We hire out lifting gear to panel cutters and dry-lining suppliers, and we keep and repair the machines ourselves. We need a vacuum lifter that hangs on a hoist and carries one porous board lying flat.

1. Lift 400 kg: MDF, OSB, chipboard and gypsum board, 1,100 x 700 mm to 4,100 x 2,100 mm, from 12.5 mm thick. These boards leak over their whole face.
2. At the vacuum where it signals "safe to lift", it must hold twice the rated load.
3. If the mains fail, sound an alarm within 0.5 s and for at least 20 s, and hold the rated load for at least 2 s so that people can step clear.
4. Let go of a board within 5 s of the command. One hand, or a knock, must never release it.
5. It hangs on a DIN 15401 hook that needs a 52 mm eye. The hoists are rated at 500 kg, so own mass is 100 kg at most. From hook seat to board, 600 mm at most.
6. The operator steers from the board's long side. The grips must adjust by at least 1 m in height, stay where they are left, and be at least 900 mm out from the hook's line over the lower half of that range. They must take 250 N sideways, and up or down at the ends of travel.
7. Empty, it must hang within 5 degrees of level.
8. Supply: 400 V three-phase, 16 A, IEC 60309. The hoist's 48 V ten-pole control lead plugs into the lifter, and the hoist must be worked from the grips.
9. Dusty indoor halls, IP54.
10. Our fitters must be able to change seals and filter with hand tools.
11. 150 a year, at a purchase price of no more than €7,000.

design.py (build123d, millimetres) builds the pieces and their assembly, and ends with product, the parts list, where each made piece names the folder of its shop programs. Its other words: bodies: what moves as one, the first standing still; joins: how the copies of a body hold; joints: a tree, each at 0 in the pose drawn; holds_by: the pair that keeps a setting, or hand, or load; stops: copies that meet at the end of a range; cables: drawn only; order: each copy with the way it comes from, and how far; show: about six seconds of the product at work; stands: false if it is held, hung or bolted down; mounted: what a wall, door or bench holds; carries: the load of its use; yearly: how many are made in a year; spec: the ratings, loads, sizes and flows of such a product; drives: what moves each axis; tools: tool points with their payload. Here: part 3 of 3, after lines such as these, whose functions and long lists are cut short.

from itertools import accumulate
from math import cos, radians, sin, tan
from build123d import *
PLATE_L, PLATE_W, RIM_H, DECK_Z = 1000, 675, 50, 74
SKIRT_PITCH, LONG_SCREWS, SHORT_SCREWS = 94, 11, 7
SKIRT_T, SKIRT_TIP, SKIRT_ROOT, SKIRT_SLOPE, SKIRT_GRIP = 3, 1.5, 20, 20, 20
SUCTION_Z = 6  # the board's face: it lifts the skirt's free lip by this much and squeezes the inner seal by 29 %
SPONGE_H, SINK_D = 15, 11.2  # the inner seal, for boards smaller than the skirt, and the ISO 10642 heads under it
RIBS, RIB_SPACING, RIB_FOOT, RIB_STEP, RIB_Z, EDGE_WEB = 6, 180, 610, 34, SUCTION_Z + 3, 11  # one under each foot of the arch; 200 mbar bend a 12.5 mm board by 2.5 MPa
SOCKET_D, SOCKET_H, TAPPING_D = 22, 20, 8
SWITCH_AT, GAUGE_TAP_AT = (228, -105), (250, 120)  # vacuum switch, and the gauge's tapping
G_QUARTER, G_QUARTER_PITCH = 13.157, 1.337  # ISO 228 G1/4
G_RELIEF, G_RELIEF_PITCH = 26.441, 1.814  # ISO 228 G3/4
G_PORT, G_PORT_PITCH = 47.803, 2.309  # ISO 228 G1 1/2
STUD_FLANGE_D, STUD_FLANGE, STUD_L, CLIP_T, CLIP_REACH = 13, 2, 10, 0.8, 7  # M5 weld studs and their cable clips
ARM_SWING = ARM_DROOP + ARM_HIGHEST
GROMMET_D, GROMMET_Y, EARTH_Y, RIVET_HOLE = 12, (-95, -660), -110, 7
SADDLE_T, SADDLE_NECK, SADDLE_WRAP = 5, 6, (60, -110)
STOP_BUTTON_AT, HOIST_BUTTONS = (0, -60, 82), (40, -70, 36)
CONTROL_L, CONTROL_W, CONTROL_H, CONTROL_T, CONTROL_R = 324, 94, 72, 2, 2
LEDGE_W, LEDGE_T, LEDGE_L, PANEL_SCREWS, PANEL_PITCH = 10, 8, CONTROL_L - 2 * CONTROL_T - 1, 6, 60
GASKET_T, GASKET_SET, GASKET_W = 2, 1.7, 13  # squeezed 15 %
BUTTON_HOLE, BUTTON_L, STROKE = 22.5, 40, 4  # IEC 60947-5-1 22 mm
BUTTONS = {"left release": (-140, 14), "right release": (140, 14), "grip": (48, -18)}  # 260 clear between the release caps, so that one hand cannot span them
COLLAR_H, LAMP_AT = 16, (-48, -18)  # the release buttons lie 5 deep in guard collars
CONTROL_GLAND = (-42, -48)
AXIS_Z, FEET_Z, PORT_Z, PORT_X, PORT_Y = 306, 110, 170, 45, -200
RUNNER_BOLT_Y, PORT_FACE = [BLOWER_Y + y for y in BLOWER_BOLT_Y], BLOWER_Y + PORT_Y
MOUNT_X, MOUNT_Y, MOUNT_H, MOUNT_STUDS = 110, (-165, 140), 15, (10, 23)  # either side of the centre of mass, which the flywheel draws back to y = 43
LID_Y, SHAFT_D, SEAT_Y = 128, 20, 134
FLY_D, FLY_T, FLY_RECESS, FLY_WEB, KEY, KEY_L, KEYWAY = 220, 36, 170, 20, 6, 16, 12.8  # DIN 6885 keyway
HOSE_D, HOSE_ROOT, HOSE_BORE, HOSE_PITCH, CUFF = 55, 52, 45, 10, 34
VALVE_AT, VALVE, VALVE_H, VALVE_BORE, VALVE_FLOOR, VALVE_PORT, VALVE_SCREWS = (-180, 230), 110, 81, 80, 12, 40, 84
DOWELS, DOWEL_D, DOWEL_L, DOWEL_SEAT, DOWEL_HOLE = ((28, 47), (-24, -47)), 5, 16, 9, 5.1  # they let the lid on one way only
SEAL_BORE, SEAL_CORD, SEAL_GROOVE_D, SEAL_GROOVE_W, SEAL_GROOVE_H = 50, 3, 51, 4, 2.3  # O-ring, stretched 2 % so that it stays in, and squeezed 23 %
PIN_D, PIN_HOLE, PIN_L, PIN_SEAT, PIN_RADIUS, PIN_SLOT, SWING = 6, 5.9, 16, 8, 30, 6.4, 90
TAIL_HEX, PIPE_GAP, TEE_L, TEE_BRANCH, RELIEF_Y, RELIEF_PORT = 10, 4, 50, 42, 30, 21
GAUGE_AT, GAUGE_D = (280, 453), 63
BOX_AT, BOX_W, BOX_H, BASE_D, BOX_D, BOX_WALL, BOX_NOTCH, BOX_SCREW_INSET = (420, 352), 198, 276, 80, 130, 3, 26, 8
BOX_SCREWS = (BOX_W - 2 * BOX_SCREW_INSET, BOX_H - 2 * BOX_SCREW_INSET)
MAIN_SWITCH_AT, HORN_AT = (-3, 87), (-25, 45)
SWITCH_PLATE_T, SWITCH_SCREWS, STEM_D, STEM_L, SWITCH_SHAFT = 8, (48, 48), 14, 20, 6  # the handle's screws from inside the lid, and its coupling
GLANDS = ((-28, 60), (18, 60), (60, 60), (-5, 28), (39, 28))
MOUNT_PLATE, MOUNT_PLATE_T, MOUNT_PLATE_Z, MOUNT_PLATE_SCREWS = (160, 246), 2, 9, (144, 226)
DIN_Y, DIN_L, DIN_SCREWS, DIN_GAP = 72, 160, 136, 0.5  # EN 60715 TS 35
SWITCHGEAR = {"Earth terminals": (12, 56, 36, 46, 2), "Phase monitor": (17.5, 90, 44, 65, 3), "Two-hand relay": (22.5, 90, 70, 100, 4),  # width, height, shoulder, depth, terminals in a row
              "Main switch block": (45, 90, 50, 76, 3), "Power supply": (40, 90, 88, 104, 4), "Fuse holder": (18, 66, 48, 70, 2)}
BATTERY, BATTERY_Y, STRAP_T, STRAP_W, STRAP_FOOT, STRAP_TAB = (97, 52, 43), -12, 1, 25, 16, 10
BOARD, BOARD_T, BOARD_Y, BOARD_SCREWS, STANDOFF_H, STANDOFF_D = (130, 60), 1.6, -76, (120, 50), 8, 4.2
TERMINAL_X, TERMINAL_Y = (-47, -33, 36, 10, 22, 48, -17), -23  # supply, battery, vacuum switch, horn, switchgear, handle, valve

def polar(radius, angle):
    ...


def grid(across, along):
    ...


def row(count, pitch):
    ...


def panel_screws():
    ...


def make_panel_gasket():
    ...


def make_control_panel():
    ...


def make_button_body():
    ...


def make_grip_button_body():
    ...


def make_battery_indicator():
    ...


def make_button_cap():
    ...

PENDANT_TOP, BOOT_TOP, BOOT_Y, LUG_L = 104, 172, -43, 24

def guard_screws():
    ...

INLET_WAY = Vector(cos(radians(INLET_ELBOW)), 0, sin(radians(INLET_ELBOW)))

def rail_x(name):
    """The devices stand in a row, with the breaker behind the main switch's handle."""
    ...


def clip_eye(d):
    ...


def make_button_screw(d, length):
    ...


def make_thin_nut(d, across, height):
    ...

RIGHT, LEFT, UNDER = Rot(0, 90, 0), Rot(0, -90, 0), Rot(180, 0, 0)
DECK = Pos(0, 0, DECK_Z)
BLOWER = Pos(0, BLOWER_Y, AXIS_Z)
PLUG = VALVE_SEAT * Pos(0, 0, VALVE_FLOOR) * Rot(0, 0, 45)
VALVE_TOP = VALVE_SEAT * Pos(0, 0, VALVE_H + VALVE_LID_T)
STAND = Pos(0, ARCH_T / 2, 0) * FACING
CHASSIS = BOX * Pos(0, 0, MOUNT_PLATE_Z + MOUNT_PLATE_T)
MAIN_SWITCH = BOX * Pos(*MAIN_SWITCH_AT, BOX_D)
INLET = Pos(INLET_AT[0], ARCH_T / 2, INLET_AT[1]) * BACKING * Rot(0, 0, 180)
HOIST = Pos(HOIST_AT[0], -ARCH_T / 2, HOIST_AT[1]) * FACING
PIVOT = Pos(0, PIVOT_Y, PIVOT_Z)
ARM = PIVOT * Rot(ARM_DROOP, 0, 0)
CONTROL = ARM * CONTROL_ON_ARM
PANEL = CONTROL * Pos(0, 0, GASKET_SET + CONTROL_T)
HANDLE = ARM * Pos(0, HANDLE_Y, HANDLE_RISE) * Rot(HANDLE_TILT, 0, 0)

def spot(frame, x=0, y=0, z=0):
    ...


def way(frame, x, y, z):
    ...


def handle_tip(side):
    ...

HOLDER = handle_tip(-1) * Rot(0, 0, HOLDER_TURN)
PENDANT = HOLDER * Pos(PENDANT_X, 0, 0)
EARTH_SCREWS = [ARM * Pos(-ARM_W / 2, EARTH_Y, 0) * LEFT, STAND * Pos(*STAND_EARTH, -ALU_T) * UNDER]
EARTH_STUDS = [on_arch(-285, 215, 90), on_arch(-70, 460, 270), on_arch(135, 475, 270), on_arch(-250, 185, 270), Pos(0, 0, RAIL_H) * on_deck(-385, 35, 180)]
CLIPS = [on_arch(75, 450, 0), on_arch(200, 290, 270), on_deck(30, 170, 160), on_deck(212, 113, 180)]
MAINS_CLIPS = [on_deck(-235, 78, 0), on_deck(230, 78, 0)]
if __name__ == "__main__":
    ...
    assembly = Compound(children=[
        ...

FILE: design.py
        PANEL * Pos(0, 0, -CONTROL_T) * make_panel_gasket(),  # Panel gasket-1
        PANEL * make_control_panel(),  # Control panel-1
        *[PANEL * Pos(*at) * make_button_screw(4, 12) for at in panel_screws()],  # Panel screw
        *[PANEL * Pos(*BUTTONS[name]) * make_button_body() for name in ("left release", "right release")],  # Button body
        *[PANEL * Pos(*BUTTONS[name]) * make_button_cap() for name in ("left release", "right release")],  # Release button
        PANEL * Pos(*BUTTONS["grip"]) * make_grip_button_body(),  # Grip button body-1
        PANEL * Pos(*BUTTONS["grip"]) * make_button_cap(),  # Grip button-1
        PANEL * Pos(*LAMP_AT) * make_battery_indicator(),  # Battery indicator-1
        *[PANEL * Pos(*at, -CONTROL_T) * UNDER * make_thin_nut(22, 25, 4) for at in (*BUTTONS.values(), LAMP_AT)],  # Button nut
    ])


def copies(name, count, first=1):
    return [f"{name}-{k}" for k in range(first, first + count)]


def point(frame, x=0, y=0, z=0):
    return [round(v, 3) for v in spot(frame, x, y, z)]


def along(frame, x, y, z):
    return [round(v, 6) for v in way(frame, x, y, z)]


def made(name, material, finish, *threads, **more):
    return {name: {"folder": name.lower().replace(" ", "_"), "material": material, "finish": finish, **({"threads": list(threads)} if threads else {}), **more}}


def unit(bought, material, finish, grams, *threads, **more):
    return {"bought": bought, "material": material, "finish": finish, "grams": grams, **({"threads": list(threads)} if threads else {}), **more}


def thread(male, d, pitch, start, end):
    return {"male": male, "d": d, "pitch": pitch, "from": list(start), "to": list(end)}


def neck(d, pitch, length):
    return thread(True, d, pitch, (0, 0, 0), (0, 0, -length))


def cable(d, finish, *runs):
    """runs: (body, frame, points); the cable leaves each point toward the next and from the last."""
    stops = [(body, spot(frame, *p)) for body, frame, points in runs for p in points]
    legs = [(b[1] - a[1]).normalized() for a, b in zip(stops, stops[1:])]
    ways = [legs[0], *[(a + b).normalized() for a, b in zip(legs, legs[1:])], legs[-1]]
    return {"d": d, "finish": finish, "through": [[body, [round(v, 1) for v in at], [round(v, 3) for v in to]] for (body, at), to in zip(stops, ways)]}


def put(names, source=None, travel=60, **more):
    return {"put": [names] if isinstance(names, str) else names, **({"from": list(source), "travel": travel} if source else {}), **more}


STEEL, ALU, ALU_SHEET = "mild steel S235", "aluminium 6061-T6", "aluminium 5052-H32"
GREY, CAST, ZINC, BLACK = "#d5d6d1 paint", "#9c988f paint", "zinc steel", "black plastic"
BLOWER_UNIT = "side channel blower with three-phase motor 400 V 1.5 kW 2840 rpm, 168 m3/h, 260 mbar, IP54, with keyed second shaft end, tapped M8"
ACTUATOR_UNIT = "quarter-turn valve actuator, self-locking worm gearmotor 24 V 15 W 3 Nm with limit switches"
PENDANT_UNIT = "hoist pendant station, two buttons and mushroom stop, 48 V 3 A, IP65"
MAIN_UNIT, GAUGE_UNIT = "door-coupling rotary handle, grey and black, lockable, with detents, four M4 inserts, IP65", "vacuum gauge 63 mm, 0 to -400 mbar, G1/4"
BREAKER_UNIT = "motor-protective circuit breaker, 3 poles, 400 V, 2.5-4 A set to 3 A, rail clip, with 6 mm coupling shaft"
BUTTON_UNIT = "push button 22 mm with guard collar, spring return, one make and one break contact 24 V 2 A, IP65"
GRIP_UNIT = "push button 22 mm, spring return, one make contact 24 V 2 A, IP65"
SPONGE_UNIT = f"self-adhesive soft cellular EPDM strip {SKIRT_GRIP} x {SPONGE_H}"
ELBOW_UNIT, PATCH = "swivel hose elbow G1 1/2 x 45, with sealing ring", " with locking patch"
WELD_STUD = unit("weld stud M5 x 10 with 13 mm flange", STEEL, "copper", 3.5, thread(True, 5, 0.8, (0, 0, 0), (0, 0, STUD_L)))

pieces = {
    **made("Suction box", STEEL, GREY), **made("Rib", STEEL, GREY), **made("Rail", STEEL, GREY), **made("Tapped pad", STEEL, GREY),
    **made("Long rim bar", STEEL, GREY), **made("Short rim bar", STEEL, GREY), **made("Long clamp bar", ALU, "aluminium"), **made("Short clamp bar", ALU, "aluminium"),
    **made("Long skirt", "rubber NBR", "#403837 rubber"), **made("Short skirt", "rubber NBR", "#403837 rubber"),
    **made("Mount boss", STEEL, GREY), **made("Filter post", STEEL, GREY), **made("Tapping socket", STEEL, GREY), **made("Valve pad", STEEL, GREY),
    **made("Pipe post", STEEL, GREY), **made("Pressure pipe", STEEL, GREY), **made("Runner", ALU, "aluminium"),
    **made("Filter duct", STEEL, GREY), **made("Filter ring", STEEL, GREY), **made("Filter cover", "aluminium 3003-H14", GREY), **made("Filter gasket", "foam", "dark grey foam"),
    **made("Lifting arch", "structural steel S355", "#bfc2c0 paint"), **made("Arch foot", "structural steel S355", GREY), **made("Gusset post", STEEL, GREY), **made("Cheek", "structural steel S355", GREY),
    **made("Flywheel", "steel C45", "blackened steel"),
    **made("Flywheel guard", "aluminium 1050-H14", CAST),
    **made("Valve body", ALU, "aluminium"), **made("Valve plug", "acetal (POM)", "white plastic"), **made("Valve lid", ALU, "aluminium"),
    **made("Stand", ALU_SHEET, "#bfc2c0 paint"), **made("Mounting plate", "galvanised steel DX51D", ZINC), **made("Battery strap", "galvanised steel DX51D", ZINC), **made("Alarm board", "FR4", "green plastic"),
    **made("Arm", ALU, GREY), **made("Side plate", ALU, GREY), **made("Pivot sleeve", ALU, GREY), **made("End plate", ALU, GREY), **made("Handle saddle", ALU, GREY), **made("Stop bush", "steel C45", ZINC),
    **made("Handle", "aluminium 6061-T4", "aluminium"), **made("Pendant holder", ALU, "aluminium"), **made("Stay", ALU, "aluminium"),
    **made("Control hanger", ALU_SHEET, "#e0b010 paint"), **made("Control housing", ALU_SHEET, GREY), **made("Control panel", ALU_SHEET, "#48484a paint"),
    **made("Panel ledge", ALU, GREY), **made("Panel gasket", "rubber NBR", "black rubber"),

    "Blower housing": unit(BLOWER_UNIT, "aluminium A380", CAST, 3900, *[thread(False, G_PORT, G_PORT_PITCH, (x, PORT_Y, PORT_Z - AXIS_Z), (x, PORT_Y + 20, PORT_Z - AXIS_Z)) for x in (-PORT_X, PORT_X)]),
    "Blower lid": unit(BLOWER_UNIT, "aluminium A380", CAST, 1900, *[thread(False, 6, 1, (x, LID_Y, z), (x, LID_Y - 12, z)) for x, z in guard_screws()]),
    "Silencer lining": unit(BLOWER_UNIT, "foam", "dark grey foam", 20),
    "Shaft seal": unit(BLOWER_UNIT, "rubber FKM", "black rubber", 10),
    "Impeller": unit(BLOWER_UNIT, "aluminium A380", "aluminium", 1150),
    "Motor frame": unit(BLOWER_UNIT, "aluminium A380", "#cfcdc5 paint", 1400),
    "Terminal board": unit(BLOWER_UNIT, "brass C260", "brass", 40),  # brass studs in a moulded block
    "Motor stator": unit(BLOWER_UNIT, "electrical steel M400-50A", "copper", 5600),
    "Motor rotor": unit(BLOWER_UNIT, "steel C45", "steel", 3300, thread(False, 8, 1.25, (0, SEAT_Y + FLY_WEB - 0.5, 0), (0, SEAT_Y + FLY_WEB - 22, 0))),
    "End shield": unit(BLOWER_UNIT, "aluminium A380", CAST, 250),
    "Cooling fan": unit(BLOWER_UNIT, "PP", BLACK, 50),
    "Fan cowl": unit(BLOWER_UNIT, "steel DC01", "#cfcdc5 paint", 350),
    "Front bearing outer ring": unit(BLOWER_UNIT, "bearing steel 100Cr6", "steel", 85),  # 6205-2RS
    "Front bearing inner ring": unit(BLOWER_UNIT, "bearing steel 100Cr6", "steel", 45),
    "Rear bearing outer ring": unit(BLOWER_UNIT, "bearing steel 100Cr6", "steel", 70),  # 6204-2RS
    "Rear bearing inner ring": unit(BLOWER_UNIT, "bearing steel 100Cr6", "steel", 35),
    "Rubber mount": unit("anti-vibration mount 30 x 15, 40 Shore A, two M8 studs", "rubber NR", "black rubber", 42, neck(8, 1.25, MOUNT_STUDS[0]),
                         thread(True, 8, 1.25, (0, 0, MOUNT_H), (0, 0, MOUNT_H + MOUNT_STUDS[1]))),  # its plates and studs are steel
    "Flywheel key": unit("parallel key DIN 6885 B 6x6x16", "steel C45", "steel", 3),
    "Flywheel washer": unit("heavy washer 9 x 30 x 3", STEEL, ZINC, 15),
    "Edge strip": unit("rubber edge protector, steel-cored clip profile for 2.5 mm", "rubber EPDM", "black rubber", 75),
    "Long seal": unit(SPONGE_UNIT + ", 1000 long", "foam", "dark grey foam", 36), "Short seal": unit(SPONGE_UNIT + ", 635 long", "foam", "dark grey foam", 23),
    "Filter cartridge": unit("round pleated air filter 140 x 81 x 161, 0.7 m2, open at both ends", "felt", "#e8dcc0 plastic", 280),  # paper between soft end caps, which the cover squeezes by 1 mm
    "Filter screw": unit("star knob 50 with steel stud M8 x 16 and sealing washer", "PA6", BLACK, 35, neck(8, 1.25, 16)),
    "Relief valve": unit("vacuum relief valve G3/4 with sealing ring and intake screen, opens at -200 mbar, 70 m3/h", ALU, "aluminium", 170, neck(G_RELIEF, G_RELIEF_PITCH, 16)),

    "Relief tee": unit("swivel hose tail G1 1/2 x 45 with G3/4 branch and sealing ring", "PA6", "#c9c9c4 plastic", 110, neck(G_PORT, G_PORT_PITCH, 14),
                       thread(False, G_RELIEF, G_RELIEF_PITCH, (0, TEE_BRANCH, RELIEF_Y), (0, TEE_BRANCH - 18, RELIEF_Y))),
    "Valve dowel": {"bought": f"ISO2338 {DOWEL_D}x{DOWEL_L}", "finish": "steel"},
    "Valve seal": {"bought": f"ORING {SEAL_BORE}x{SEAL_CORD}", "material": "rubber NBR", "finish": "black rubber"},
    "Stop pin": unit("grooved pin ISO 8740 6 x 16", "stainless steel 303", "stainless steel", 3.5),
    "Foot washer": unit("wedge-locking washer pair 10.7 x 21 x 2.5", "steel C45", ZINC, 5),
    "Valve washer": unit("wedge-locking washer pair 8.7 x 16.6 x 2.5", "steel C45", ZINC, 3),
    "Post plug": unit("ribbed tube plug 30 x 30", "LDPE", "#d5d6d1 plastic", 4),
    "Gusset plug": unit("ribbed tube plug 20 x 20", "LDPE", BLACK, 3),
    "Arm plug": unit("ribbed tube plug 50 x 30", "LDPE", "#d5d6d1 plastic", 6),
    "Handle plug": unit("ribbed tube plug 28", "LDPE", "#55565a plastic", 3),
    "Valve actuator": unit(ACTUATOR_UNIT, "aluminium A380", "#30343a paint", 850),
    "Actuator output": unit(ACTUATOR_UNIT, "steel C45", "steel", 90),
    "Silencer": unit("exhaust silencer with filter G1 1/2", "PA6", BLACK, 70, neck(G_PORT, G_PORT_PITCH, 14)),
    "Hose tail": unit("hose tail G1 1/2 x 45, with sealing ring", "PA6", "#c9c9c4 plastic", 45, neck(G_PORT, G_PORT_PITCH, 14)),
    "Hose elbow": unit(ELBOW_UNIT, "PA6", "#c9c9c4 plastic", 90, neck(G_PORT, G_PORT_PITCH, 14)),
    "Inlet elbow": unit(ELBOW_UNIT, "PA6", "#35363a plastic", 90, neck(G_PORT, G_PORT_PITCH, 14)),
    "Hose sleeve": unit("silicone hose sleeve 45 x 72", "silicone", "black rubber", 35),
    "Suction hose": unit("corrugated polyurethane vacuum hose 45, wire helix", "TPU", "#838898 plastic", 530, flexible=True),
    "Pressure hose": unit("corrugated polyurethane vacuum hose 45, wire helix", "TPU", "#838898 plastic", 440, flexible=True),
    "Hose clamp": unit("worm drive hose clip DIN 3017 40-60", "stainless steel 304", "stainless steel", 22),
    "Vacuum switch": unit("vacuum switch G1/4 with sealing ring, closes at -140 mbar, 24 V 1 A, with plug", "PA6", "#2c2c2e plastic", 110, neck(G_QUARTER, G_QUARTER_PITCH, 11)),
    "Tube fitting": unit("push-in fitting G1/4 x 6, with sealing ring", "brass C360", "chrome", 16, neck(G_QUARTER, G_QUARTER_PITCH, 8)),
    "Gauge": unit(GAUGE_UNIT, "steel DC01", "#2c2c2e paint", 100, thread(True, G_QUARTER, G_QUARTER_PITCH, (0, 0, -1), (0, 0, -17))),
    "Gauge dial": unit(GAUGE_UNIT, ALU, "#dcdcd8 paint", 10),
    "Gauge union": unit("push-in union, female G1/4 x 6, with sealing ring", "brass C360", "chrome", 25, thread(False, G_QUARTER, G_QUARTER_PITCH, (0, 0, 0), (0, 0, 15))),
    "Enclosure": unit("insulated enclosure base 198 x 276 x 80, IP65, with brass thread inserts", "PC V0", "#d9d9d3 plastic", 620,
                      *[thread(False, 5, 0.8, (*at, 0), (*at, 14)) for at in grid(*BOX_SCREWS)], *[thread(False, 4, 0.7, (*at, BASE_D), (*at, BASE_D - 14)) for at in grid(*BOX_SCREWS)],
                      *[thread(False, 4, 0.7, (*at, MOUNT_PLATE_Z), (*at, 1.5)) for at in grid(*MOUNT_PLATE_SCREWS)]),
    "Enclosure lid": unit("insulated enclosure lid 198 x 276 x 50, with seal", "PC V0", "#cfcfc8 plastic", 360),
    "Main switch plate": unit(MAIN_UNIT, "PA6 V0", BLACK, 55, *[thread(False, 4, 0.7, (*at, 0), (*at, SWITCH_PLATE_T - 1.5)) for at in grid(*SWITCH_SCREWS)]),
    "Main switch knob": unit(MAIN_UNIT, "PA6 V0", "#8a8d90 plastic", 40),
    "Main switch block": unit(BREAKER_UNIT, "PA6-GF30 V0", BLACK, 290),
    "Main switch shaft": unit(BREAKER_UNIT, STEEL, ZINC, 20),
    "Horn": unit("panel horn 12 V 0.5 W, 100 dB", "ABS", "#e6e6e4 plastic", 60, neck(22, 1.5, 14)),
    "Horn nut": unit("locknut M22 x 1.5", "PA6", BLACK, 4, thread(False, 22, 1.5, (0, 0, 0), (0, 0, 5))),
    "Breather": unit("pressure-equalising vent plug M16 x 1.5, IP67", "PA6", "#d9d9d3 plastic", 5, neck(16, 1.5, 9)),
    "DIN rail": unit("DIN rail TS 35 x 7.5, 160 long", "galvanised steel DX51D", ZINC, 50),
    "Phase monitor": unit("three-phase monitoring relay 400 V, drops within 0.2 s on phase loss, low voltage or wrong sequence, contact 24 V 2 A, rail clip", "PA6 V0", "#8a8d90 plastic", 70),
    "Two-hand relay": unit("two-hand safety relay ISO 13851 type IIIC, 24 V 2 W, guided make and break contacts 24 V 3 A, rail clip", "PA6 V0", "#e0b010 plastic", 190),  # its terminals lie in two tiers
    "Fuse holder": unit("two-pole fuse holder with 1 A fuses 500 V, rail clip", "PA6 V0", "white plastic", 70),
    "Power supply": unit("power supply 400 V to 24 V 60 W, rail clip", "PC V0", "#3a5a8c plastic", 380),
    "Earth terminals": unit("earth terminal block, 4 ways, rail clip", "PA6 V0", "#7aa832 plastic", 40),
    "Battery": unit("sealed lead battery 12 V 1.2 Ah", "ABS", BLACK, 540),
    "Battery pad": unit("self-adhesive foam strip 25 x 3", "foam", "dark grey foam", 1),
    "Mains inlet": unit("IEC 60309 appliance inlet 400 V 16 A, 5 pins, with phase inverter", "PA6 V0", "#b8242a plastic", 180),
    "Hoist socket": unit("hoist control socket, 10 poles, keyed, 48 V 3 A, in a surface housing with cable gland", "aluminium A380", "#9a9c9e paint", 160),
    "Gland": {"bought": "GLAND M16", "finish": "#3a3c40 plastic"},
    "Gland nut": unit("gland locknut M16 x 1.5", "PA6", BLACK, 2, thread(False, 16, 1.5, (0, 0, 0), (0, 0, 5))),
    "Serrated washer": unit("serrated lock washer DIN 6798 A 5.3", "spring steel", ZINC, 0.3),
    "Earth lug": unit("ring cable lug DIN 46234 5-2.5", "copper", "tin", 1),
    "Earth stud": WELD_STUD, "Clip stud": WELD_STUD,
    "Cable clip": unit("P-clip for 6 mm cable", "PA6", BLACK, 1),
    "Mains clip": unit("P-clip for 9 mm cable", "PA6", BLACK, 1),
    "Grommet": unit("rubber grommet 8 x 12 x 3", "rubber EPDM", "black rubber", 1),
    "Pivot bush": unit("wrapped plain bush ISO 3547 12 x 14 x 15, PTFE-lined", "phosphor bronze", "bronze", 5),
    "Pivot bolt": unit("hexagon bolt ISO 4014 M12x100 10.9", "alloy steel 42CrMo4", ZINC, 102, thread(True, 12, 1.75, (0, 0, -70), (0, 0, -100))),
    "Pivot washer": unit("hardened washer DIN 6340 13 x 35 x 5", "steel C45", ZINC, 32),
    "Friction washer": unit("friction lining washer 60 x 20 x 6", "phenolic laminate", "#6a5a48 plastic", 24),
    "Disc spring": unit("disc spring DIN 2093 A 25 x 12.2 x 1.5, free height 2.05", "spring steel", "blackened steel", 4.4),  # four in series; the nut is set until the level handle stays with a margin, at about 2.8 kN
    "Rivet nut": unit("rivet nut M5, thin head", STEEL, ZINC, 1, thread(False, 5, 0.8, (0, 0, 0), (0, 0, 11))),  # drawn without its head and upset bulge
    "Pendant": unit(PENDANT_UNIT, "PP", "#e8b810 plastic", 250),
    "Pendant cover": unit(PENDANT_UNIT, "PP", "#2a2a2c plastic", 40),
    "Pendant boot": unit(PENDANT_UNIT, "TPE", "#2a2a2c plastic", 50),
    "Strain hook": unit(PENDANT_UNIT, "stainless steel 304", "stainless steel", 25),
    "Stop button": unit(PENDANT_UNIT, "PA6", "#d8242e plastic", 15),
    "Hoist button": unit(PENDANT_UNIT, "TPE", "#2a2a2c plastic", 5),
    "Upper strap": unit("hook and loop strap 16 x 400", "fabric", "#2a2a2c fabric", 5),
    "Lower strap": unit("hook and loop strap 16 x 400", "fabric", "#2a2a2c fabric", 5),
    "Button body": unit(BUTTON_UNIT, "PA6", BLACK, 28, neck(22, 1.5, 20)),
    "Release button": unit(BUTTON_UNIT, "PA6", BLACK, 3),
    "Grip button body": unit(GRIP_UNIT, "PA6", BLACK, 22, neck(22, 1.5, 20)),
    "Grip button": unit(GRIP_UNIT, "PA6", BLACK, 3),
    "Battery indicator": unit("pilot light 22 mm, red, 24 V 0.4 W, IP65", "PA6", "#c8202a plastic", 18, neck(22, 1.5, 20)),
    "Button nut": unit("panel nut M22 x 1.5", "PA6", BLACK, 3, thread(False, 22, 1.5, (0, 0, 0), (0, 0, 4))),
    **{name: {"bought": size, "finish": ZINC} for name, size in {
        "Skirt screw": "ISO10642 M5x16" + PATCH, "Foot bolt": "ISO4017 M10x25", "Mount washer": "ISO7089 M8", "Mount nut": "ISO7040 M8",
        "Blower bolt": "ISO4017 M10x40", "Blower washer": "ISO7089 M10", "Blower nut": "ISO7040 M10", "Main switch screw": "ISO7045 M4x8" + PATCH,
        "Flywheel screw": "ISO4017 M8x20" + PATCH, "Guard screw": "ISO7380 M6x12" + PATCH, "Valve screw": "ISO4762 M8x100", "Actuator screw": "ISO4762 M5x12" + PATCH,
        "Stand bolt": "ISO4017 M8x30", "Stand washer": "ISO7089 M8", "Stand nut": "ISO7040 M8", "Enclosure screw": "ISO7380 M5x16" + PATCH, "Lid screw": "ISO7045 M4x16", "Plate screw": "ISO7045 M4x8" + PATCH,
        "Chassis nut": "CLINCH M4", "Chassis screw": "ISO7045 M4x6" + PATCH, "Standoff": "STANDOFF M3x8", "Board screw": "ISO7045 M3x6" + PATCH, "Socket screw": "ISO4762 M5x12" + PATCH,
        "Pivot nut": "ISO7040 M12", "Stop screw": "ISO4017 M10x16" + PATCH, "Earth screw": "ISO7380 M5x10", "Earth nut": "ISO7040 M5", "Clip nut": "ISO7040 M5",
        "Hanger screw": "ISO7380 M5x12" + PATCH, "Housing nut": "CLINCH M5", "Housing screw": "ISO7380 M5x10" + PATCH, "Panel screw": "ISO7380 M4x12" + PATCH}.items()},
}

BLOWER_FIXED = ["Blower housing-1", "Blower lid-1", *copies("Silencer lining", 2), "Shaft seal-1", "Motor frame-1", "Terminal board-1", "Motor stator-1", "End shield-1", "Fan cowl-1", "Front bearing outer ring-1", "Rear bearing outer ring-1"]
BLOWER_TURNING = ["Motor rotor-1", "Impeller-1", "Cooling fan-1", "Front bearing inner ring-1", "Rear bearing inner ring-1"]
PENDANT_PARTS = ["Pendant-1", "Pendant cover-1", "Pendant boot-1", "Strain hook-1", "Stop button-1", *copies("Hoist button", 2)]
ARCH_STUDS, DECK_STUDS = copies("Earth stud", 4) + copies("Clip stud", 2), copies("Clip stud", 4, 3)
SLEEVE_PARTS = ["Hose sleeve-1", *copies("Hose clamp", 2, 5)]
ABOVE, BELOW, FRONT, BACK, FROM_LEFT, FROM_RIGHT = (0, 0, 1), (0, 0, -1), (0, -1, 0), (0, 1, 0), (-1, 0, 0), (1, 0, 0)
ARM_DOWN, PANEL_UP, PANEL_BACK, PANEL_FRONT = along(ARM, 0, 0, -1), along(CONTROL, 0, 0, 1), along(CONTROL, 0, 1, 0), along(CONTROL, 0, -1, 0)

order = [
    {"group": "rail", "steps": [put("Rail-1"), put(copies("Tapped pad", 4), BELOW, 30)]}, {"group": "duct", "steps": [put("Filter duct-1"), put("Filter post-1", ABOVE)]},
    put("Suction box-1"), put("Valve pad-1", ABOVE), put("@duct", BELOW, 220), put(copies("Rib", RIBS), BELOW, 80), put(copies("Long rim bar", 2), BELOW), put(copies("Short rim bar", 2), BELOW),
    put(copies("Mount boss", 4), ABOVE), put("@rail", ABOVE), put(copies("Tapping socket", 2) + copies("Pipe post", 2), ABOVE), put("Filter ring-1", ABOVE, 170), put([*DECK_STUDS, "Earth stud-5"], ABOVE, 20), put("Pressure pipe-1", ABOVE),
    put(copies("Post plug", 2), ABOVE, 20), put(copies("Edge strip", RIBS), BELOW, 30),
    put(copies("Long skirt", 2), BELOW), put(copies("Short skirt", 2), BELOW), put(copies("Long clamp bar", 2), BELOW), put(copies("Short clamp bar", 2), BELOW), put(copies("Skirt screw", 2 * (LONG_SCREWS + SHORT_SCREWS)), BELOW, 30),
    put(copies("Long seal", 2), BELOW, 30), put(copies("Short seal", 2), BELOW, 30),
    put(copies("Cable clip", 2, 3) + copies("Mains clip", 2), ABOVE, 20), put(copies("Clip nut", 4, 3), ABOVE, 20), put("Serrated washer-7", ABOVE, 20), put("Earth lug-7", ABOVE, 20), put("Earth nut-5", ABOVE, 20),

    # The sleeve waits on the pipe while the valve's body is lowered into its pad, and is then drawn over the tail.
    put("Hose sleeve-1", FROM_LEFT), put(SLEEVE_PARTS[1:], FROM_LEFT, 80),
    {"group": "valve", "steps": [
        put("Valve body-1"), put("Valve seal-1", BELOW, 20), put(copies("Valve dowel", 2), ABOVE, 20),
        put("Silencer-1", BACK, 30), put("Silencer-2", FROM_LEFT, 30), put("Hose tail-1", FROM_RIGHT, 30), put("Relief tee-1", FRONT, 30), put("Relief valve-1", ABOVE, 30)]},
    put("@valve", ABOVE, 100, aside={name: [CUFF + PIPE_GAP, 0, 0] for name in SLEEVE_PARTS}),
    {"group": "plug", "steps": [put("Valve plug-1"), put("Stop pin-1", ABOVE, 20)]}, put("@plug", ABOVE, 90), put("Valve lid-1", ABOVE, 30), put(copies("Valve washer", 4), ABOVE, 30), put(copies("Valve screw", 4), ABOVE, 120),
    put(["Valve actuator-1", "Actuator output-1"], ABOVE, 30), put(copies("Actuator screw", 4), ABOVE, 30),
    put("Filter cartridge-1", ABOVE, 170), {"group": "filter cover", "steps": [put("Filter cover-1"), put("Filter gasket-1", BELOW, 20)]}, put("@filter cover", ABOVE, 170), put("Filter screw-1", ABOVE, 30),

    put(copies("Rubber mount", 4), ABOVE, 30),
    {"group": "blower", "steps": [
        put(BLOWER_FIXED + BLOWER_TURNING), put("Flywheel key-1", ABOVE, 20), put("Flywheel-1", BACK, 30), put("Flywheel washer-1", BACK, 30), put("Flywheel screw-1", BACK, 40),
        put("Flywheel guard-1", BACK), put(copies("Guard screw", 4), BACK), put(["Hose elbow-1", "Inlet elbow-1"], FRONT, 30), put(copies("Runner", 2), BELOW, 30), put(copies("Blower bolt", 4), BELOW, 50),
        *[put(f"{name}-{k}", path=[[0, 0, 30], [side * 40, 0, 0]]) for name in ("Blower washer", "Blower nut") for k, side in enumerate((-1, 1, -1, 1), 1)]]},
    put("@blower", ABOVE, 200), *[put(f"{name}-{k}", path=[[0, 0, 55], [0, aside, 0]]) for name in ("Mount washer", "Mount nut") for k, aside in enumerate((-20, -20, 70, 70), 1)],

    {"group": "arch", "steps": [
        put("Lifting arch-1"), put(copies("Arch foot", 2), BELOW), put(copies("Gusset post", 2), FRONT), put(copies("Cheek", 2), FRONT), put(ARCH_STUDS, BACK, 20), put(copies("Gusset plug", 2), ABOVE, 20),
        put("Mains inlet-1", BACK), put(copies("Socket screw", 2), BACK, 100), put("Hoist socket-1", FRONT), put(copies("Socket screw", 2, 3), FRONT),
        put(copies("Serrated washer", 4, 3), BACK, 20), put(copies("Earth lug", 4, 3), BACK, 20), put(copies("Earth nut", 4), BACK, 20), put(copies("Cable clip", 2), BACK, 20), put(copies("Clip nut", 2), BACK, 20)]},
    put("@arch", ABOVE, 450), *[put(f"{name}-{k}", ABOVE, 40) for name in ("Foot washer", "Foot bolt") for k in range(1, 9)],
    put(["Vacuum switch-1", "Tube fitting-1"], ABOVE, 30),
    put("Hose clamp-1", INLET_WAY, 40), put("Hose clamp-2", FRONT, 40), put("Hose clamp-3", FROM_LEFT, 40), put("Hose clamp-4", FRONT, 40),
    put("Suction hose-1", in_place="threaded"), put("Pressure hose-1", in_place="threaded"),

    {"group": "stand", "steps": [
        put("Stand-1"), put("Rivet nut-4", BACK, 20), *[put(f"{name}-2", BACK, 20) for name in ("Serrated washer", "Earth lug", "Earth screw")],
        {"group": "switch box", "steps": [
            put("Enclosure-1"), put(copies("Gland", 5), BELOW, 30), put("Breather-1", FROM_LEFT, 30), put("Horn-1", ABOVE, 30),
            *[put(f"Gland nut-{k}", path=[[0, 0, 20], [0, -90, 0]]) for k in range(1, 6)], put("Gland nut-6", path=[[20, 0, 0], [0, -90, 0]]), put("Horn nut-1", path=[[0, 0, -20], [0, -90, 0]]),
            {"group": "chassis", "steps": [
                put("Mounting plate-1"), put(copies("Standoff", 6) + copies("Chassis nut", 4), BACK, 20), put("DIN rail-1", FRONT), put("Battery pad-1", FRONT), put("Battery-1", FRONT), put("Battery strap-1", FRONT), put(copies("Chassis screw", 4), FRONT),
                *[put([f"{name}-1", *["Main switch shaft-1"] * (name == "Main switch block")], FROM_RIGHT, 170) for name in SWITCHGEAR], put("Alarm board-1", FRONT), put(copies("Board screw", 6), FRONT)]},
            put("@chassis", FRONT, 100), put(copies("Plate screw", 4), FRONT, 120),
            {"group": "lid", "steps": [put("Enclosure lid-1"), put(["Main switch plate-1", "Main switch knob-1"], FRONT, 30), put(copies("Main switch screw", 4), BACK)]},
            put("@lid", FRONT), put(copies("Lid screw", 4), FRONT, 70)]},
        put("@switch box", FRONT, 150), put(copies("Enclosure screw", 4), BACK, 30), put(["Gauge-1", "Gauge dial-1"], FRONT), put("Gauge union-1", BACK, 30)]},
    {"put": ["@stand"], "path": [[0, 3, 0], [200, 0, 0]]}, put(copies("Stand washer", 3), FRONT, 15), put(copies("Stand bolt", 3), FRONT, 40), put(copies("Stand washer", 3, 4), BACK, 15), put(copies("Stand nut", 3), BACK, 15),

    {"group": "arm", "steps": [
        put("Arm-1"), put("Side plate-1", FROM_LEFT), put("Side plate-2", FROM_RIGHT), put("Pivot sleeve-1", FROM_RIGHT), put("End plate-1", along(ARM, 0, -1, 0)), put(copies("Handle saddle", 2), along(ARM, 0, -1, 0)),
        put("Handle-1", way(ARM, 0, *tuple(polar(-1, sum(SADDLE_WRAP) / 2))[:2]), 30),
        put("Pendant holder-1", along(PENDANT, 0, -1, 0), 40), put("Stay-1", (way(HOLDER, 1, 0, 0) + way(ARM, -1, 0, 0)).normalized(), 40),
        put("Arm plug-1", along(ARM, 0, 1, 0), 50), put("Handle plug-1", along(handle_tip(-1), 0, 0, 1), 170), put("Handle plug-2", along(handle_tip(1), 0, 0, 1), 20),
        put("Pivot bush-1", FROM_LEFT, 20), put("Pivot bush-2", FROM_RIGHT, 20), put("Friction washer-1", FROM_LEFT, 20), put("Friction washer-2", FROM_RIGHT, 20),
        put(copies("Grommet", 2) + copies("Rivet nut", 2), ARM_DOWN, 20), put("Rivet nut-3", FROM_LEFT, 20), *[put(f"{name}-1", FROM_LEFT, 20) for name in ("Serrated washer", "Earth lug", "Earth screw")],
        put("Control hanger-1", ARM_DOWN), put(copies("Hanger screw", 2), ARM_DOWN, 20),
        {"group": "control", "steps": [
            put("Control housing-1"), put(copies("Panel ledge", 2), PANEL_UP, 20), put(copies("Housing nut", 2), PANEL_FRONT, 20), put("Gland-6", PANEL_BACK, 20), put("Gland nut-7", path=[along(CONTROL, 0, -20, 0), along(CONTROL, 0, 0, 70)]),
            {"group": "panel", "steps": [
                put("Control panel-1"), put("Panel gasket-1", along(CONTROL, 0, 0, -1), 20),
                put(["Button body-1", "Release button-1"], PANEL_UP, 50), put(["Button body-2", "Release button-2"], PANEL_UP, 50), put(["Grip button body-1", "Grip button-1"], PANEL_UP, 50), put("Battery indicator-1", PANEL_UP, 50),
                put(copies("Button nut", 4), along(CONTROL, 0, 0, -1), 50)]},
            put("@panel", PANEL_UP), put(copies("Panel screw", 2 * PANEL_SCREWS), PANEL_UP, 20)]},
        put("@control", along(CONTROL, 0, 0, -1), 80), put(copies("Housing screw", 2), PANEL_BACK, 20),
        put(PENDANT_PARTS, along(PENDANT, 0, -1, 0), 30), put(["Upper strap-1", "Lower strap-1"], in_place="wound")]},
    put("@arm", along(ARM, 0, -1, 0), 120), put("Pivot washer-1", FROM_RIGHT, 20), put("Pivot bolt-1", FROM_RIGHT, 100),
    *[put(f"Disc spring-{k}", FROM_LEFT, 40) for k in (1, 2, 3, 4)], put("Pivot washer-2", FROM_LEFT, 30), put("Pivot nut-1", FROM_LEFT, 30),
    put("Stop bush-1", ABOVE), put("Stop screw-1", FROM_LEFT, 30), put("Stop bush-2", ABOVE), put("Stop screw-2", FROM_RIGHT, 30),
]

joins = [
    # Suction box: MAG; stitch welds on ribs and rail, airtight seams on its own corners, the sockets, the duct and the valve pad.
    *[[name, "Suction box-1", "weld"] for name in [*copies("Rib", RIBS), *copies("Long rim bar", 2), *copies("Short rim bar", 2), "Rail-1", *copies("Mount boss", 4), *copies("Tapping socket", 2), "Valve pad-1", "Filter duct-1", "Filter ring-1", *copies("Pipe post", 2)]],
    *[[name, "Rail-1", "weld"] for name in copies("Tapped pad", 4)], *[[name, "Pressure pipe-1", "weld"] for name in copies("Pipe post", 2)], ["Filter post-1", "Filter duct-1", "weld"],
    *[[edge, rib, "clamp"] for edge, rib in zip(copies("Edge strip", RIBS), copies("Rib", RIBS))],
    *[[a, b, "glue"] for a in copies("Long skirt", 2) for b in copies("Short skirt", 2)],  # mitres bonded with nitrile adhesive
    *[[f"{side} seal-{k}", f"{side} clamp bar-{k}", "glue"] for side in ("Long", "Short") for k in (1, 2)], *[[a, b, "glue"] for a in copies("Long seal", 2) for b in copies("Short seal", 2)],
    ["Filter gasket-1", "Filter cover-1", "glue"], ["Panel gasket-1", "Control panel-1", "glue"],
    # Arch: MAG fillets. The cheeks are welded on a spacer 0.1 wider than the lined arm, and the pivot's nut draws them in.
    *[[name, "Lifting arch-1", "weld"] for name in [*copies("Arch foot", 2), *copies("Gusset post", 2), *copies("Cheek", 2)]],
    *[[f"Gusset post-{k}", f"Arch foot-{k}", "weld"] for k in (1, 2)],
    # Studs: short-cycle stud welds, before coating.
    *[[name, "Lifting arch-1", "weld"] for name in ARCH_STUDS], *[[name, "Suction box-1", "weld"] for name in DECK_STUDS], ["Earth stud-5", "Rail-1", "weld"],
    # Arm: TIG; the sleeve's two welds lie in its chamfers and are dressed flush.
    *[[name, "Arm-1", "weld"] for name in [*copies("Side plate", 2), "End plate-1", "Stay-1"]], *[[name, "Pivot sleeve-1", "weld"] for name in copies("Side plate", 2)],
    *[[saddle, name, "weld"] for saddle in copies("Handle saddle", 2) for name in ("End plate-1", "Handle-1")], ["Pendant holder-1", "Handle-1", "weld"], ["Stay-1", "Pendant holder-1", "weld"],
    *[[name, "Control housing-1", "weld"] for name in copies("Panel ledge", 2)],  # TIG, with tight seams on the housing's four corners
    *[[f"Friction washer-{k}", f"Side plate-{k}", "glue"] for k in (1, 2)], ["Battery pad-1", "Mounting plate-1", "glue"],  # the linings run on the bare steel of the cheeks
    *[[f"{plug}-{k}", f"{tube}-{k}", "press"] for plug, tube in (("Post plug", "Pipe post"), ("Gusset plug", "Gusset post")) for k in (1, 2)],
    ["Arm plug-1", "Arm-1", "press"], *[[name, "Handle-1", "press"] for name in copies("Handle plug", 2)], *[[name, "Pivot sleeve-1", "press"] for name in copies("Pivot bush", 2)],
    *[[name, "Arm-1", "crimp"] for name in copies("Rivet nut", 3)], ["Rivet nut-4", "Stand-1", "crimp"], *[[name, "Control housing-1", "press"] for name in copies("Housing nut", 2)],
    *[[strap, name, "tie"] for strap in ("Upper strap-1", "Lower strap-1") for name in ("Pendant-1", "Pendant holder-1")],
    ["Stop pin-1", "Valve plug-1", "press"], *[[name, "Valve body-1", "press"] for name in copies("Valve dowel", 2)], *[[name, "Mounting plate-1", "press"] for name in copies("Standoff", 6) + copies("Chassis nut", 4)],
    *[[f"{name}-1", "DIN rail-1", "clamp"] for name in SWITCHGEAR],  # by their own rail clips
    *[[f"Hose clamp-{k}", hose, "clamp"] for k, hose in enumerate(["Suction hose-1"] * 2 + ["Pressure hose-1"] * 2 + ["Hose sleeve-1"] * 2, 1)],
    *[[hose, tail, "press"] for hose, tails in (("Suction hose-1", ("Inlet elbow-1", "Relief tee-1")), ("Pressure hose-1", ("Hose elbow-1", "Pressure pipe-1")), ("Hose sleeve-1", ("Hose tail-1",))) for tail in tails],
]

# Rails:  400 V 3~ 16 A   hoist -> inlet -> main switch, a motor breaker set to 3 A -> blower motor (3 A; 18 A for the 2 s of its start) and phase monitor, 1.5 mm2
#         24 V 2.5 A      main switch -> fuse holder (1 A) -> power supply -> board J1 (fuse 2 A) -> two-hand relay on J5, grip button and battery lamp on J6
#         12 V 1.2 Ah     battery on J2 (fuse 0.5 A); it alone feeds the horn (40 mA), and is floated only while the horn is off
#         48 V            the hoist's own: its control lead -> hoist socket -> pendant
# Valve:  actuator (0.6 A, 1 A stalled) on J7, which runs to blow only if relays K2 and K3 both reverse its leads. Each release button has three cores of its own to the two-hand relay,
#         which closes only if both are pressed within 0.5 s, and stays open on a stuck button or a short between cores. The horn then warns for about 1.5 s, in which letting go cancels;
#         after that K2 holds, so that a hand is free to hoist the plate off the board, until the grip button drops it. The nine cores to the handle can start no release by a short.
# Alarm:  horn on J4 from relay K1, which the phase monitor, the two-hand relay's break contact (J5) and the vacuum switch (J3) hold off in series; K3 mutes it while the plate blows.
#         If mains fail or the main switch is turned off at suction, it sounds within 0.2 s, for half a minute. A battery under 11.6 V lights the lamp at the handle until switch-off.
#         The motor has no brake or encoder; its fan sits on its shaft. Without mains the valve stays put, and the flywheel holds the rated load for about 3 s.
# Stops:  the main switch cuts blower and valve. The pendant's mushroom opens the hoist's 48 V control circuit only, since stopping the blower drops the board.
WORLD, WIRE = Location(), 2.6
GLAND_WAYS = [[(x, y, z - MOUNT_PLATE_Z - MOUNT_PLATE_T) for y in (10 - BOX_H / 2, -25 - BOX_H / 2)] for x, z in GLANDS]
J1, J2, J3, J4, J5, J6, J7 = [(x, BOARD_Y + TERMINAL_Y, STANDOFF_H - MOUNT_PLATE_T + BOARD_T + 10) for x in TERMINAL_X]
MAINS_END, MOTOR_END, HANDLE_END, PANEL_END = (-87, 40, 62), (0, -16, 70), (46, -84, 62), (CONTROL_GLAND[0], 24, CONTROL_GLAND[1] - 2)  # where the sheaths end
SHEATH, SIGNAL, LIVE, EARTH = "black rubber", "#6e6252 plastic", ("#6a4028 plastic", "black plastic", "#8a8d90 plastic"), "#7aa832 plastic"


def inside(*points):
    return "frame", CHASSIS, points


def outside(*points):
    return "frame", WORLD, points


def to_board(plug, side=0):
    x, y, z = plug
    return [(x + side, y, z + 12), (x + side, y, z)]


def to_terminal(name, pole, end):
    """Down into a screw terminal on a device's upper (1) or lower (-1) shoulder."""
    w, h, shoulder, _, poles = SWITCHGEAR[name]
    x, y = rail_x(name) + row(poles, w / poles)[pole], DIN_Y + end * (h / 2 - 6)
    return [(x, y + end, shoulder + 9), (x, y, shoulder)]


def from_terminal(name, pole, end):
    return to_terminal(name, pole, end)[::-1]


def clipped(place, d, toward=1):
    return "frame", place, [(toward * x, *clip_eye(d)) for x in (-9, 9)]


def to_lug(place, body="frame"):
    return body, place, [(-26, 0, 4), (-16, 0, 2.8)]


def from_lug(place):
    return "frame", place, to_lug(place)[2][::-1]


def to_button(x, y):
    """From the end of the handle cable's sheath, along the housing's floor and up into a button or lamp."""
    z = GASKET_SET + CONTROL_T - BUTTON_L
    return "arm", CONTROL, [PANEL_END, ((PANEL_END[0] + x) / 2, (PANEL_END[1] + y) / 2 - 10, z - 24), (x, y, z - 12), (x, y, z)]


cables = [
    cable(9, SHEATH, ("frame", INLET, [(10, 0, 20), (32, 0, 20), (50, 0, 20)]), outside((-312, 28, 280), (-322, 50, 215), (-312, 82, 135), (-284, 89, 92)), clipped(MAINS_CLIPS[0], 9), clipped(MAINS_CLIPS[1], 9), outside((280, 86, 86), (345, 58, 122), (378, 8, 136), (391, -42, 148)),
          inside(*GLAND_WAYS[0][::-1], (-38, -96, 56), (-66, -50, 62), (-84, 0, 62), MAINS_END)),
    cable(8, "#a9a59b plastic", ("frame", BLOWER, [(88, -50, 4), (88, -50, -20), (88, -50, -52)]), outside((112, -30, 234), (150, -28, 232), (180, -16, 220), (190, 12, 195), (225, 42, 160), (330, 48, 140), (402, 22, 134), (430, -22, 132), (438, -52, 158)),
          inside(*GLAND_WAYS[1][::-1], (14, -96, 58), (4, -52, 68), MOTOR_END)),
    cable(6, SIGNAL, ("arm", CONTROL, [PANEL_END, (CONTROL_GLAND[0], 40, CONTROL_GLAND[1]), (CONTROL_GLAND[0], CONTROL_W / 2 + 25, CONTROL_GLAND[1])]),
          ("arm", ARM, [(-24, -700, -82), (-4, -670, -58), *[(0, GROMMET_Y[1], z) for z in (-34, -16)], *[(0, GROMMET_Y[1] + y, 4) for y in (20, 50)], *[(0, GROMMET_Y[0] - y, 4) for y in (50, 20)],
                        *[(0, GROMMET_Y[0], z) for z in (-16, -34)], (-6, GROMMET_Y[0] + 4, -55)]),
          outside((-34, -128, 389), (-78, -108, 386), (-92, -66, 395), (-60, -26, 403), (-15, 2, 411), (30, 13, 426)), clipped(CLIPS[0], 6),  # the loop is slack for the whole swing of the arm
          outside((130, 11, 432), (176, 15, 396), (204, 11, 338)), clipped(CLIPS[1], 6, -1), outside((222, 13, 232), (252, 18, 196), (300, 24, 172), (420, 28, 152), (470, 4, 142), (486, -34, 144), (481, -54, 170)),
          inside(*GLAND_WAYS[2][::-1], (54, -106, 56), HANDLE_END)),
    *[cable(3.5, SHEATH, to_button(*at)) for at in (*BUTTONS.values(), LAMP_AT)],
    cable(4.5, SIGNAL, inside(HANDLE_END, (24, -46, 78), (-14, -2, 90), (-28, 24, 90), *to_terminal("Two-hand relay", 3, -1))),
    cable(3.5, SIGNAL, inside(HANDLE_END, (48, -76, 54), (49, -86, 42), *to_board(J6))),
    cable(6, SIGNAL, ("frame", VALVE_TOP, [(52, 0, 28), (70, 0, 28)]), outside((-84, 220, 194), (-66, 194, 160), (-58, 182, 108), (-36, 176, 82), (-6, 171, 78)), clipped(CLIPS[2], 6, -1),
          outside((56, 142, 78), (80, 114, 78), (150, 103, 78)), clipped(CLIPS[3], 6, -1), outside((280, 99, 80), (368, 66, 114), (404, 16, 148), (415, -18, 164)),
          inside(*GLAND_WAYS[3][::-1], (-7, -116, 26), (-13, -108, 40), *to_board(J7))),
    cable(5, SIGNAL, ("frame", DECK * Pos(*SWITCH_AT, SOCKET_H), [(0, 28, 32), (3, 46, 31)]), outside((262, -46, 118), (350, -38, 112), (425, -28, 118), (456, -23, 152)),
          inside(*GLAND_WAYS[4][::-1], (39, -116, 26), (37, -107, 38), *to_board(J3))),
    cable(12, SHEATH, ("arm", PENDANT, [(0, BOOT_Y, PENDANT_TOP), (0, BOOT_Y, BOOT_TOP - 15), (0, BOOT_Y, BOOT_TOP)]),
          ("arm", WORLD, [(-95, -950, 500), (-100, -968, 512), (-127, -975, 517), (-165, -972, 508), (-204, -955, 488), (-238, -922, 468), (-258, -872, 452), (-240, -840, 418), (-140, -818, 332), (-4, -826, 242), (29, -808, 190)]),
          ("arm", CONTROL, [(28, 62, 4), (24, 66, -56), (28, 60, -88)]),
          ("arm", WORLD, [(74, -760, 22), (160, -800, 13), (225, -826, 12), (256, -815, 12), (244, -781, 12), (190, -723, 13), (112, -652, 24), (50, -580, 52), (5, -522, 132), (-30, -466, 203), (-88, -368, 262), (-142, -278, 306)]),
          outside((-190, -150, 400)), ("frame", HOIST, [(0, 0, 66), (0, 0, 34)])),
    cable(6, SIGNAL, ("frame", HOIST, [(0, 0, 34), (0, 2, 27), (0, 11, 24)])),  # its cores, to the socket's contacts
    cable(6, "#3a6ac8 plastic", ("frame", DECK * Pos(*GAUGE_TAP_AT, SOCKET_H), [(0, 0, 8), (0, 0, 30)]), outside((258, 104, 230), (276, 78, 380), (280, 66, 438)), ("frame", STAND * Pos(*GAUGE_AT), [(0, 0, -36), (0, 0, -20)])),
    cable(5, SHEATH, ("frame", BLOWER, [(83, -42, 14), (84, -26, 10), (74, -20, 8), (61, -20, 8)])),
    *[cable(WIRE, LIVE[k], inside(MAINS_END, (-85, 84, 62 + 3 * k), (-70, 119, 63 + 3 * k), (-38, 126, 64 + 3 * k), (-24 + 14 * k, 121, 65 + 3 * k), *to_terminal("Main switch block", k, 1))) for k in range(3)],
    cable(WIRE, EARTH, inside(MAINS_END, (-85, 70, 57), (-79, 90, 55), *to_terminal("Earth terminals", 0, 1))),
    *[cable(WIRE, LIVE[k], inside(MOTOR_END, (-13 + 11 * k, 16, 71), *to_terminal("Main switch block", k, -1))) for k in range(3)],
    cable(WIRE, EARTH, inside(MOTOR_END, (-20, 0, 68), (-62, 10, 62), (-72, 34, 56), *to_terminal("Earth terminals", 1, -1))),
    *[cable(WIRE, LIVE[k], inside(*from_terminal("Main switch block", k, -1), (-26 + 13 * k, 21 - 3 * k, 62), (-54 + 5 * k, 21 - 3 * k, 58), *to_terminal("Phase monitor", k, -1))) for k in range(3)],
    *[cable(WIRE, LIVE[k + 1], inside(*from_terminal("Main switch block", k + 1, -1), (8 + 12 * k, 20 - 6 * k, 65 + 5 * k), (56 + 12 * k, 20 - 6 * k, 66 + 5 * k), *to_terminal("Fuse holder", k, -1))) for k in range(2)],
    *[cable(WIRE, LIVE[k + 1], inside(*from_terminal("Fuse holder", k, 1), (67 + 8 * k, 103, 90), (61 - 3 * k, 108, 102 + 4 * k), *to_terminal("Power supply", 3 - k, 1))) for k in range(2)],
    *[cable(2, colour, inside(*from_terminal("Power supply", k, -1), (22 + 8 * k, 16, 100), (-10 + 6 * k, -40, 84), (-44 + 6 * k, -86, 44), *to_board(J1, 8 * k - 4))) for k, colour in enumerate(("red plastic", "blue plastic"))],
    *[cable(2, colour, inside((side * 38, BATTERY_Y + 32, 35), (side * 50, BATTERY_Y + 34, 35), (side * 62, BATTERY_Y + 20, 35), (side * 60, BATTERY_Y - 32, 36), (side * 24 - 26, -84, 38), *to_board(J2, 2 * side)))
      for side, colour in ((-1, "red plastic"), (1, "blue plastic"))],
    cable(3.5, SHEATH, inside((HORN_AT[0], BOX_H / 2 - 14, 34), (-31, 121, 34), (-46, 123, 36), (-70, 121, 34), (-86, 100, 32), (-87, 70, 32), (-87, 0, 32), (-86, -30, 32), (-66, -66, 30), (-44, -74, 29), (-4, -84, 40), *to_board(J4))),
    cable(4.5, SIGNAL, inside(*to_board(J5)[::-1], (14, -80, 48), (-20, -36, 78), (-38, 8, 90), (-41, 25, 89), *to_terminal("Two-hand relay", 1, -1))),
    *[cable(2, "red plastic", inside(*from_terminal("Two-hand relay", k, 1), (-50 - k, 113, 82 + 5 * k), (-54 - 8 * k, 113, 70), *to_terminal("Phase monitor", 2 - 2 * k, 1))) for k in range(2)],
    cable(WIRE, EARTH, ("frame", INLET, [(16, -10, 20), (16, -28, 20), (16, -38, 20)]), outside((-268, 18, 256)), to_lug(EARTH_STUDS[0])),
    cable(WIRE, EARTH, from_lug(EARTH_STUDS[1]), outside((-72, 4, 414), (-82, -20, 407), (-106, -70, 402), (-88, -126, 392), (-42, -156, 396)), to_lug(EARTH_SCREWS[0], "arm")),
    cable(WIRE, EARTH, from_lug(EARTH_STUDS[2]), outside((146, 19, 432), (176, 22, 416), (220, 15, 398)), to_lug(EARTH_SCREWS[1])),
    cable(WIRE, EARTH, from_lug(EARTH_STUDS[3]), outside((-262, 14, 138), (-300, 20, 120), (-336, 31, 106)), to_lug(EARTH_STUDS[4])),
]

product = {
    "name": "Vacuum lifter for porous boards, 400 kg",
    "yearly": 150,
    "pieces": pieces,

    "bodies": {
        "frame": ["Suction box-1"],
        "arm": ["Arm-1", *copies("Side plate", 2), "Pivot sleeve-1", "End plate-1", *copies("Handle saddle", 2), "Arm plug-1", *copies("Pivot bush", 2), *copies("Friction washer", 2), *copies("Grommet", 2), *copies("Rivet nut", 3), "Serrated washer-1", "Earth lug-1", "Earth screw-1", "Handle-1", *copies("Handle plug", 2),
                "Pendant holder-1", "Stay-1", "Pendant-1", "Pendant cover-1", "Pendant boot-1", "Strain hook-1", "Upper strap-1", "Lower strap-1", "Control hanger-1", *copies("Hanger screw", 2), "Control housing-1", *copies("Housing nut", 2),
                *copies("Housing screw", 2), "Gland-6", "Gland nut-7", *copies("Panel ledge", 2), "Panel gasket-1", "Control panel-1", *copies("Panel screw", 2 * PANEL_SCREWS),
                *copies("Button body", 2), "Grip button body-1", "Battery indicator-1", *copies("Button nut", 4)],
        "rotor": [*BLOWER_TURNING, "Flywheel-1", "Flywheel key-1", "Flywheel washer-1", "Flywheel screw-1"],
        "plug": ["Valve plug-1", "Stop pin-1", "Actuator output-1"],
        "knob": ["Main switch knob-1", "Main switch shaft-1"], "left release button": ["Release button-1"], "right release button": ["Release button-2"], "grip button": ["Grip button-1"],
        "stop button": ["Stop button-1"], "hoist up button": ["Hoist button-1"], "hoist down button": ["Hoist button-2"]},
    "joins": joins,
    "joints": [
        # The handle is set to the working height by hand, and its sprung linings keep it there; at the lower stop the control housing clears the board.
        {"name": "handle", "type": "hinge", "on": "frame", "moves": "arm", "at": point(PIVOT), "axis": [-1, 0, 0], "range": [0, ARM_SWING], "holds_by": ["Friction washer-1", "Cheek-1"]},
        {"name": "blower", "type": "hinge", "on": "frame", "moves": "rotor", "at": point(BLOWER), "axis": [0, -1, 0]},
        {"name": "valve", "type": "hinge", "on": "frame", "moves": "plug", "at": point(PLUG), "axis": [0, 0, 1], "range": [0, SWING]},
        {"name": "main switch", "type": "hinge", "on": "frame", "moves": "knob", "at": point(MAIN_SWITCH), "axis": [0, 1, 0], "range": [0, 90], "holds_by": ["Main switch knob-1", "Main switch plate-1"]},
        *[{"name": name, "type": "slide", "on": "arm", "moves": f"{name} button", "at": point(PANEL, *at), "axis": along(CONTROL, 0, 0, -1), "range": [0, STROKE]} for name, at in BUTTONS.items()],
        *[{"name": name, "type": "slide", "on": "arm", "moves": f"{name} button", "at": point(PENDANT, x, *HOIST_BUTTONS[1:]), "axis": along(PENDANT, 0, 1, 0), "range": [0, STROKE]}
          for name, x in zip(("hoist up", "hoist down"), row(2, HOIST_BUTTONS[0]))],
        {"name": "hoist stop", "type": "slide", "on": "arm", "moves": "stop button", "at": point(PENDANT, *STOP_BUTTON_AT), "axis": along(PENDANT, 0, 1, 0), "range": [0, STROKE], "holds_by": ["Stop button-1", "Pendant-1"]}],
    "stops": [*[{"joint": "handle", "at": at, "between": ["Side plate-2", "Stop bush-2"]} for at in (0, ARM_SWING)],
              *[{"joint": "valve", "at": at, "between": ["Stop pin-1", "Valve lid-1"]} for at in (0, SWING)]],
    "drives": [{"joint": "blower", "by": ["Motor stator-1", "Motor rotor-1"], "rated": 5, "peak": 12, "speed": 2840 * 6, "brake": False},
               {"joint": "valve", "by": ["Valve actuator-1", "Actuator output-1"], "rated": 3, "peak": 5, "speed": 90, "brake": True}],
    "tools": [{"on": "Suction box-1", "at": [0, 0, SUCTION_Z], "payload_kg": 400}],
    "cables": cables,
    "order": order,
    "show": [{"move": {"main switch": 90}, "seconds": 0.5}, {"move": {"blower": 720, "handle": 55}, "seconds": 1.4}, {"move": {"blower": 1300, "handle": 20}, "seconds": 0.8, "steady": True},
             {"move": {"blower": 1440, "left release": STROKE, "right release": STROKE}, "seconds": 0.2, "steady": True}, {"move": {"blower": 2520, "handle": 0}, "seconds": 1.5, "steady": True},
             {"move": {"blower": 3240, "valve": SWING, "left release": 0, "right release": 0}, "seconds": 1, "steady": True},
             {"move": {"blower": 3380, "grip": STROKE}, "seconds": 0.2, "steady": True}, {"move": {"blower": 4100, "valve": 0, "grip": 0}, "seconds": 1, "steady": True}],
    "carries": [{"on": ["Suction box-1"], "newtons": 3924}],
    "stands": False, "mounted": ["Lifting arch-1"],  # it hangs on the hoist's hook by the eye in the arch
    "spec": {"grams": 80000, "volts": 400, "watts": 1560, "ip": 54,
             "loads": [{"joint": "handle", "newtons": 250}, {"on": "Handle-1", "newtons": 250, "way": [1, 0, 0], "at": point(HANDLE)}],
             "flows": [{"of": "air", "bar": 0.2, "in": [*VALVE_AT, DECK_Z], "out": [PORT_X, PORT_FACE + 30, PORT_Z], "open": {"valve": 0}, "bore": 30},  # suction: plate to blower
                       {"of": "air", "bar": 0.2, "in": [-PORT_X, PORT_FACE + 30, PORT_Z], "out": [*VALVE_AT, DECK_Z], "open": {"valve": SWING}, "bore": 30}]},  # release: blower to plate
}
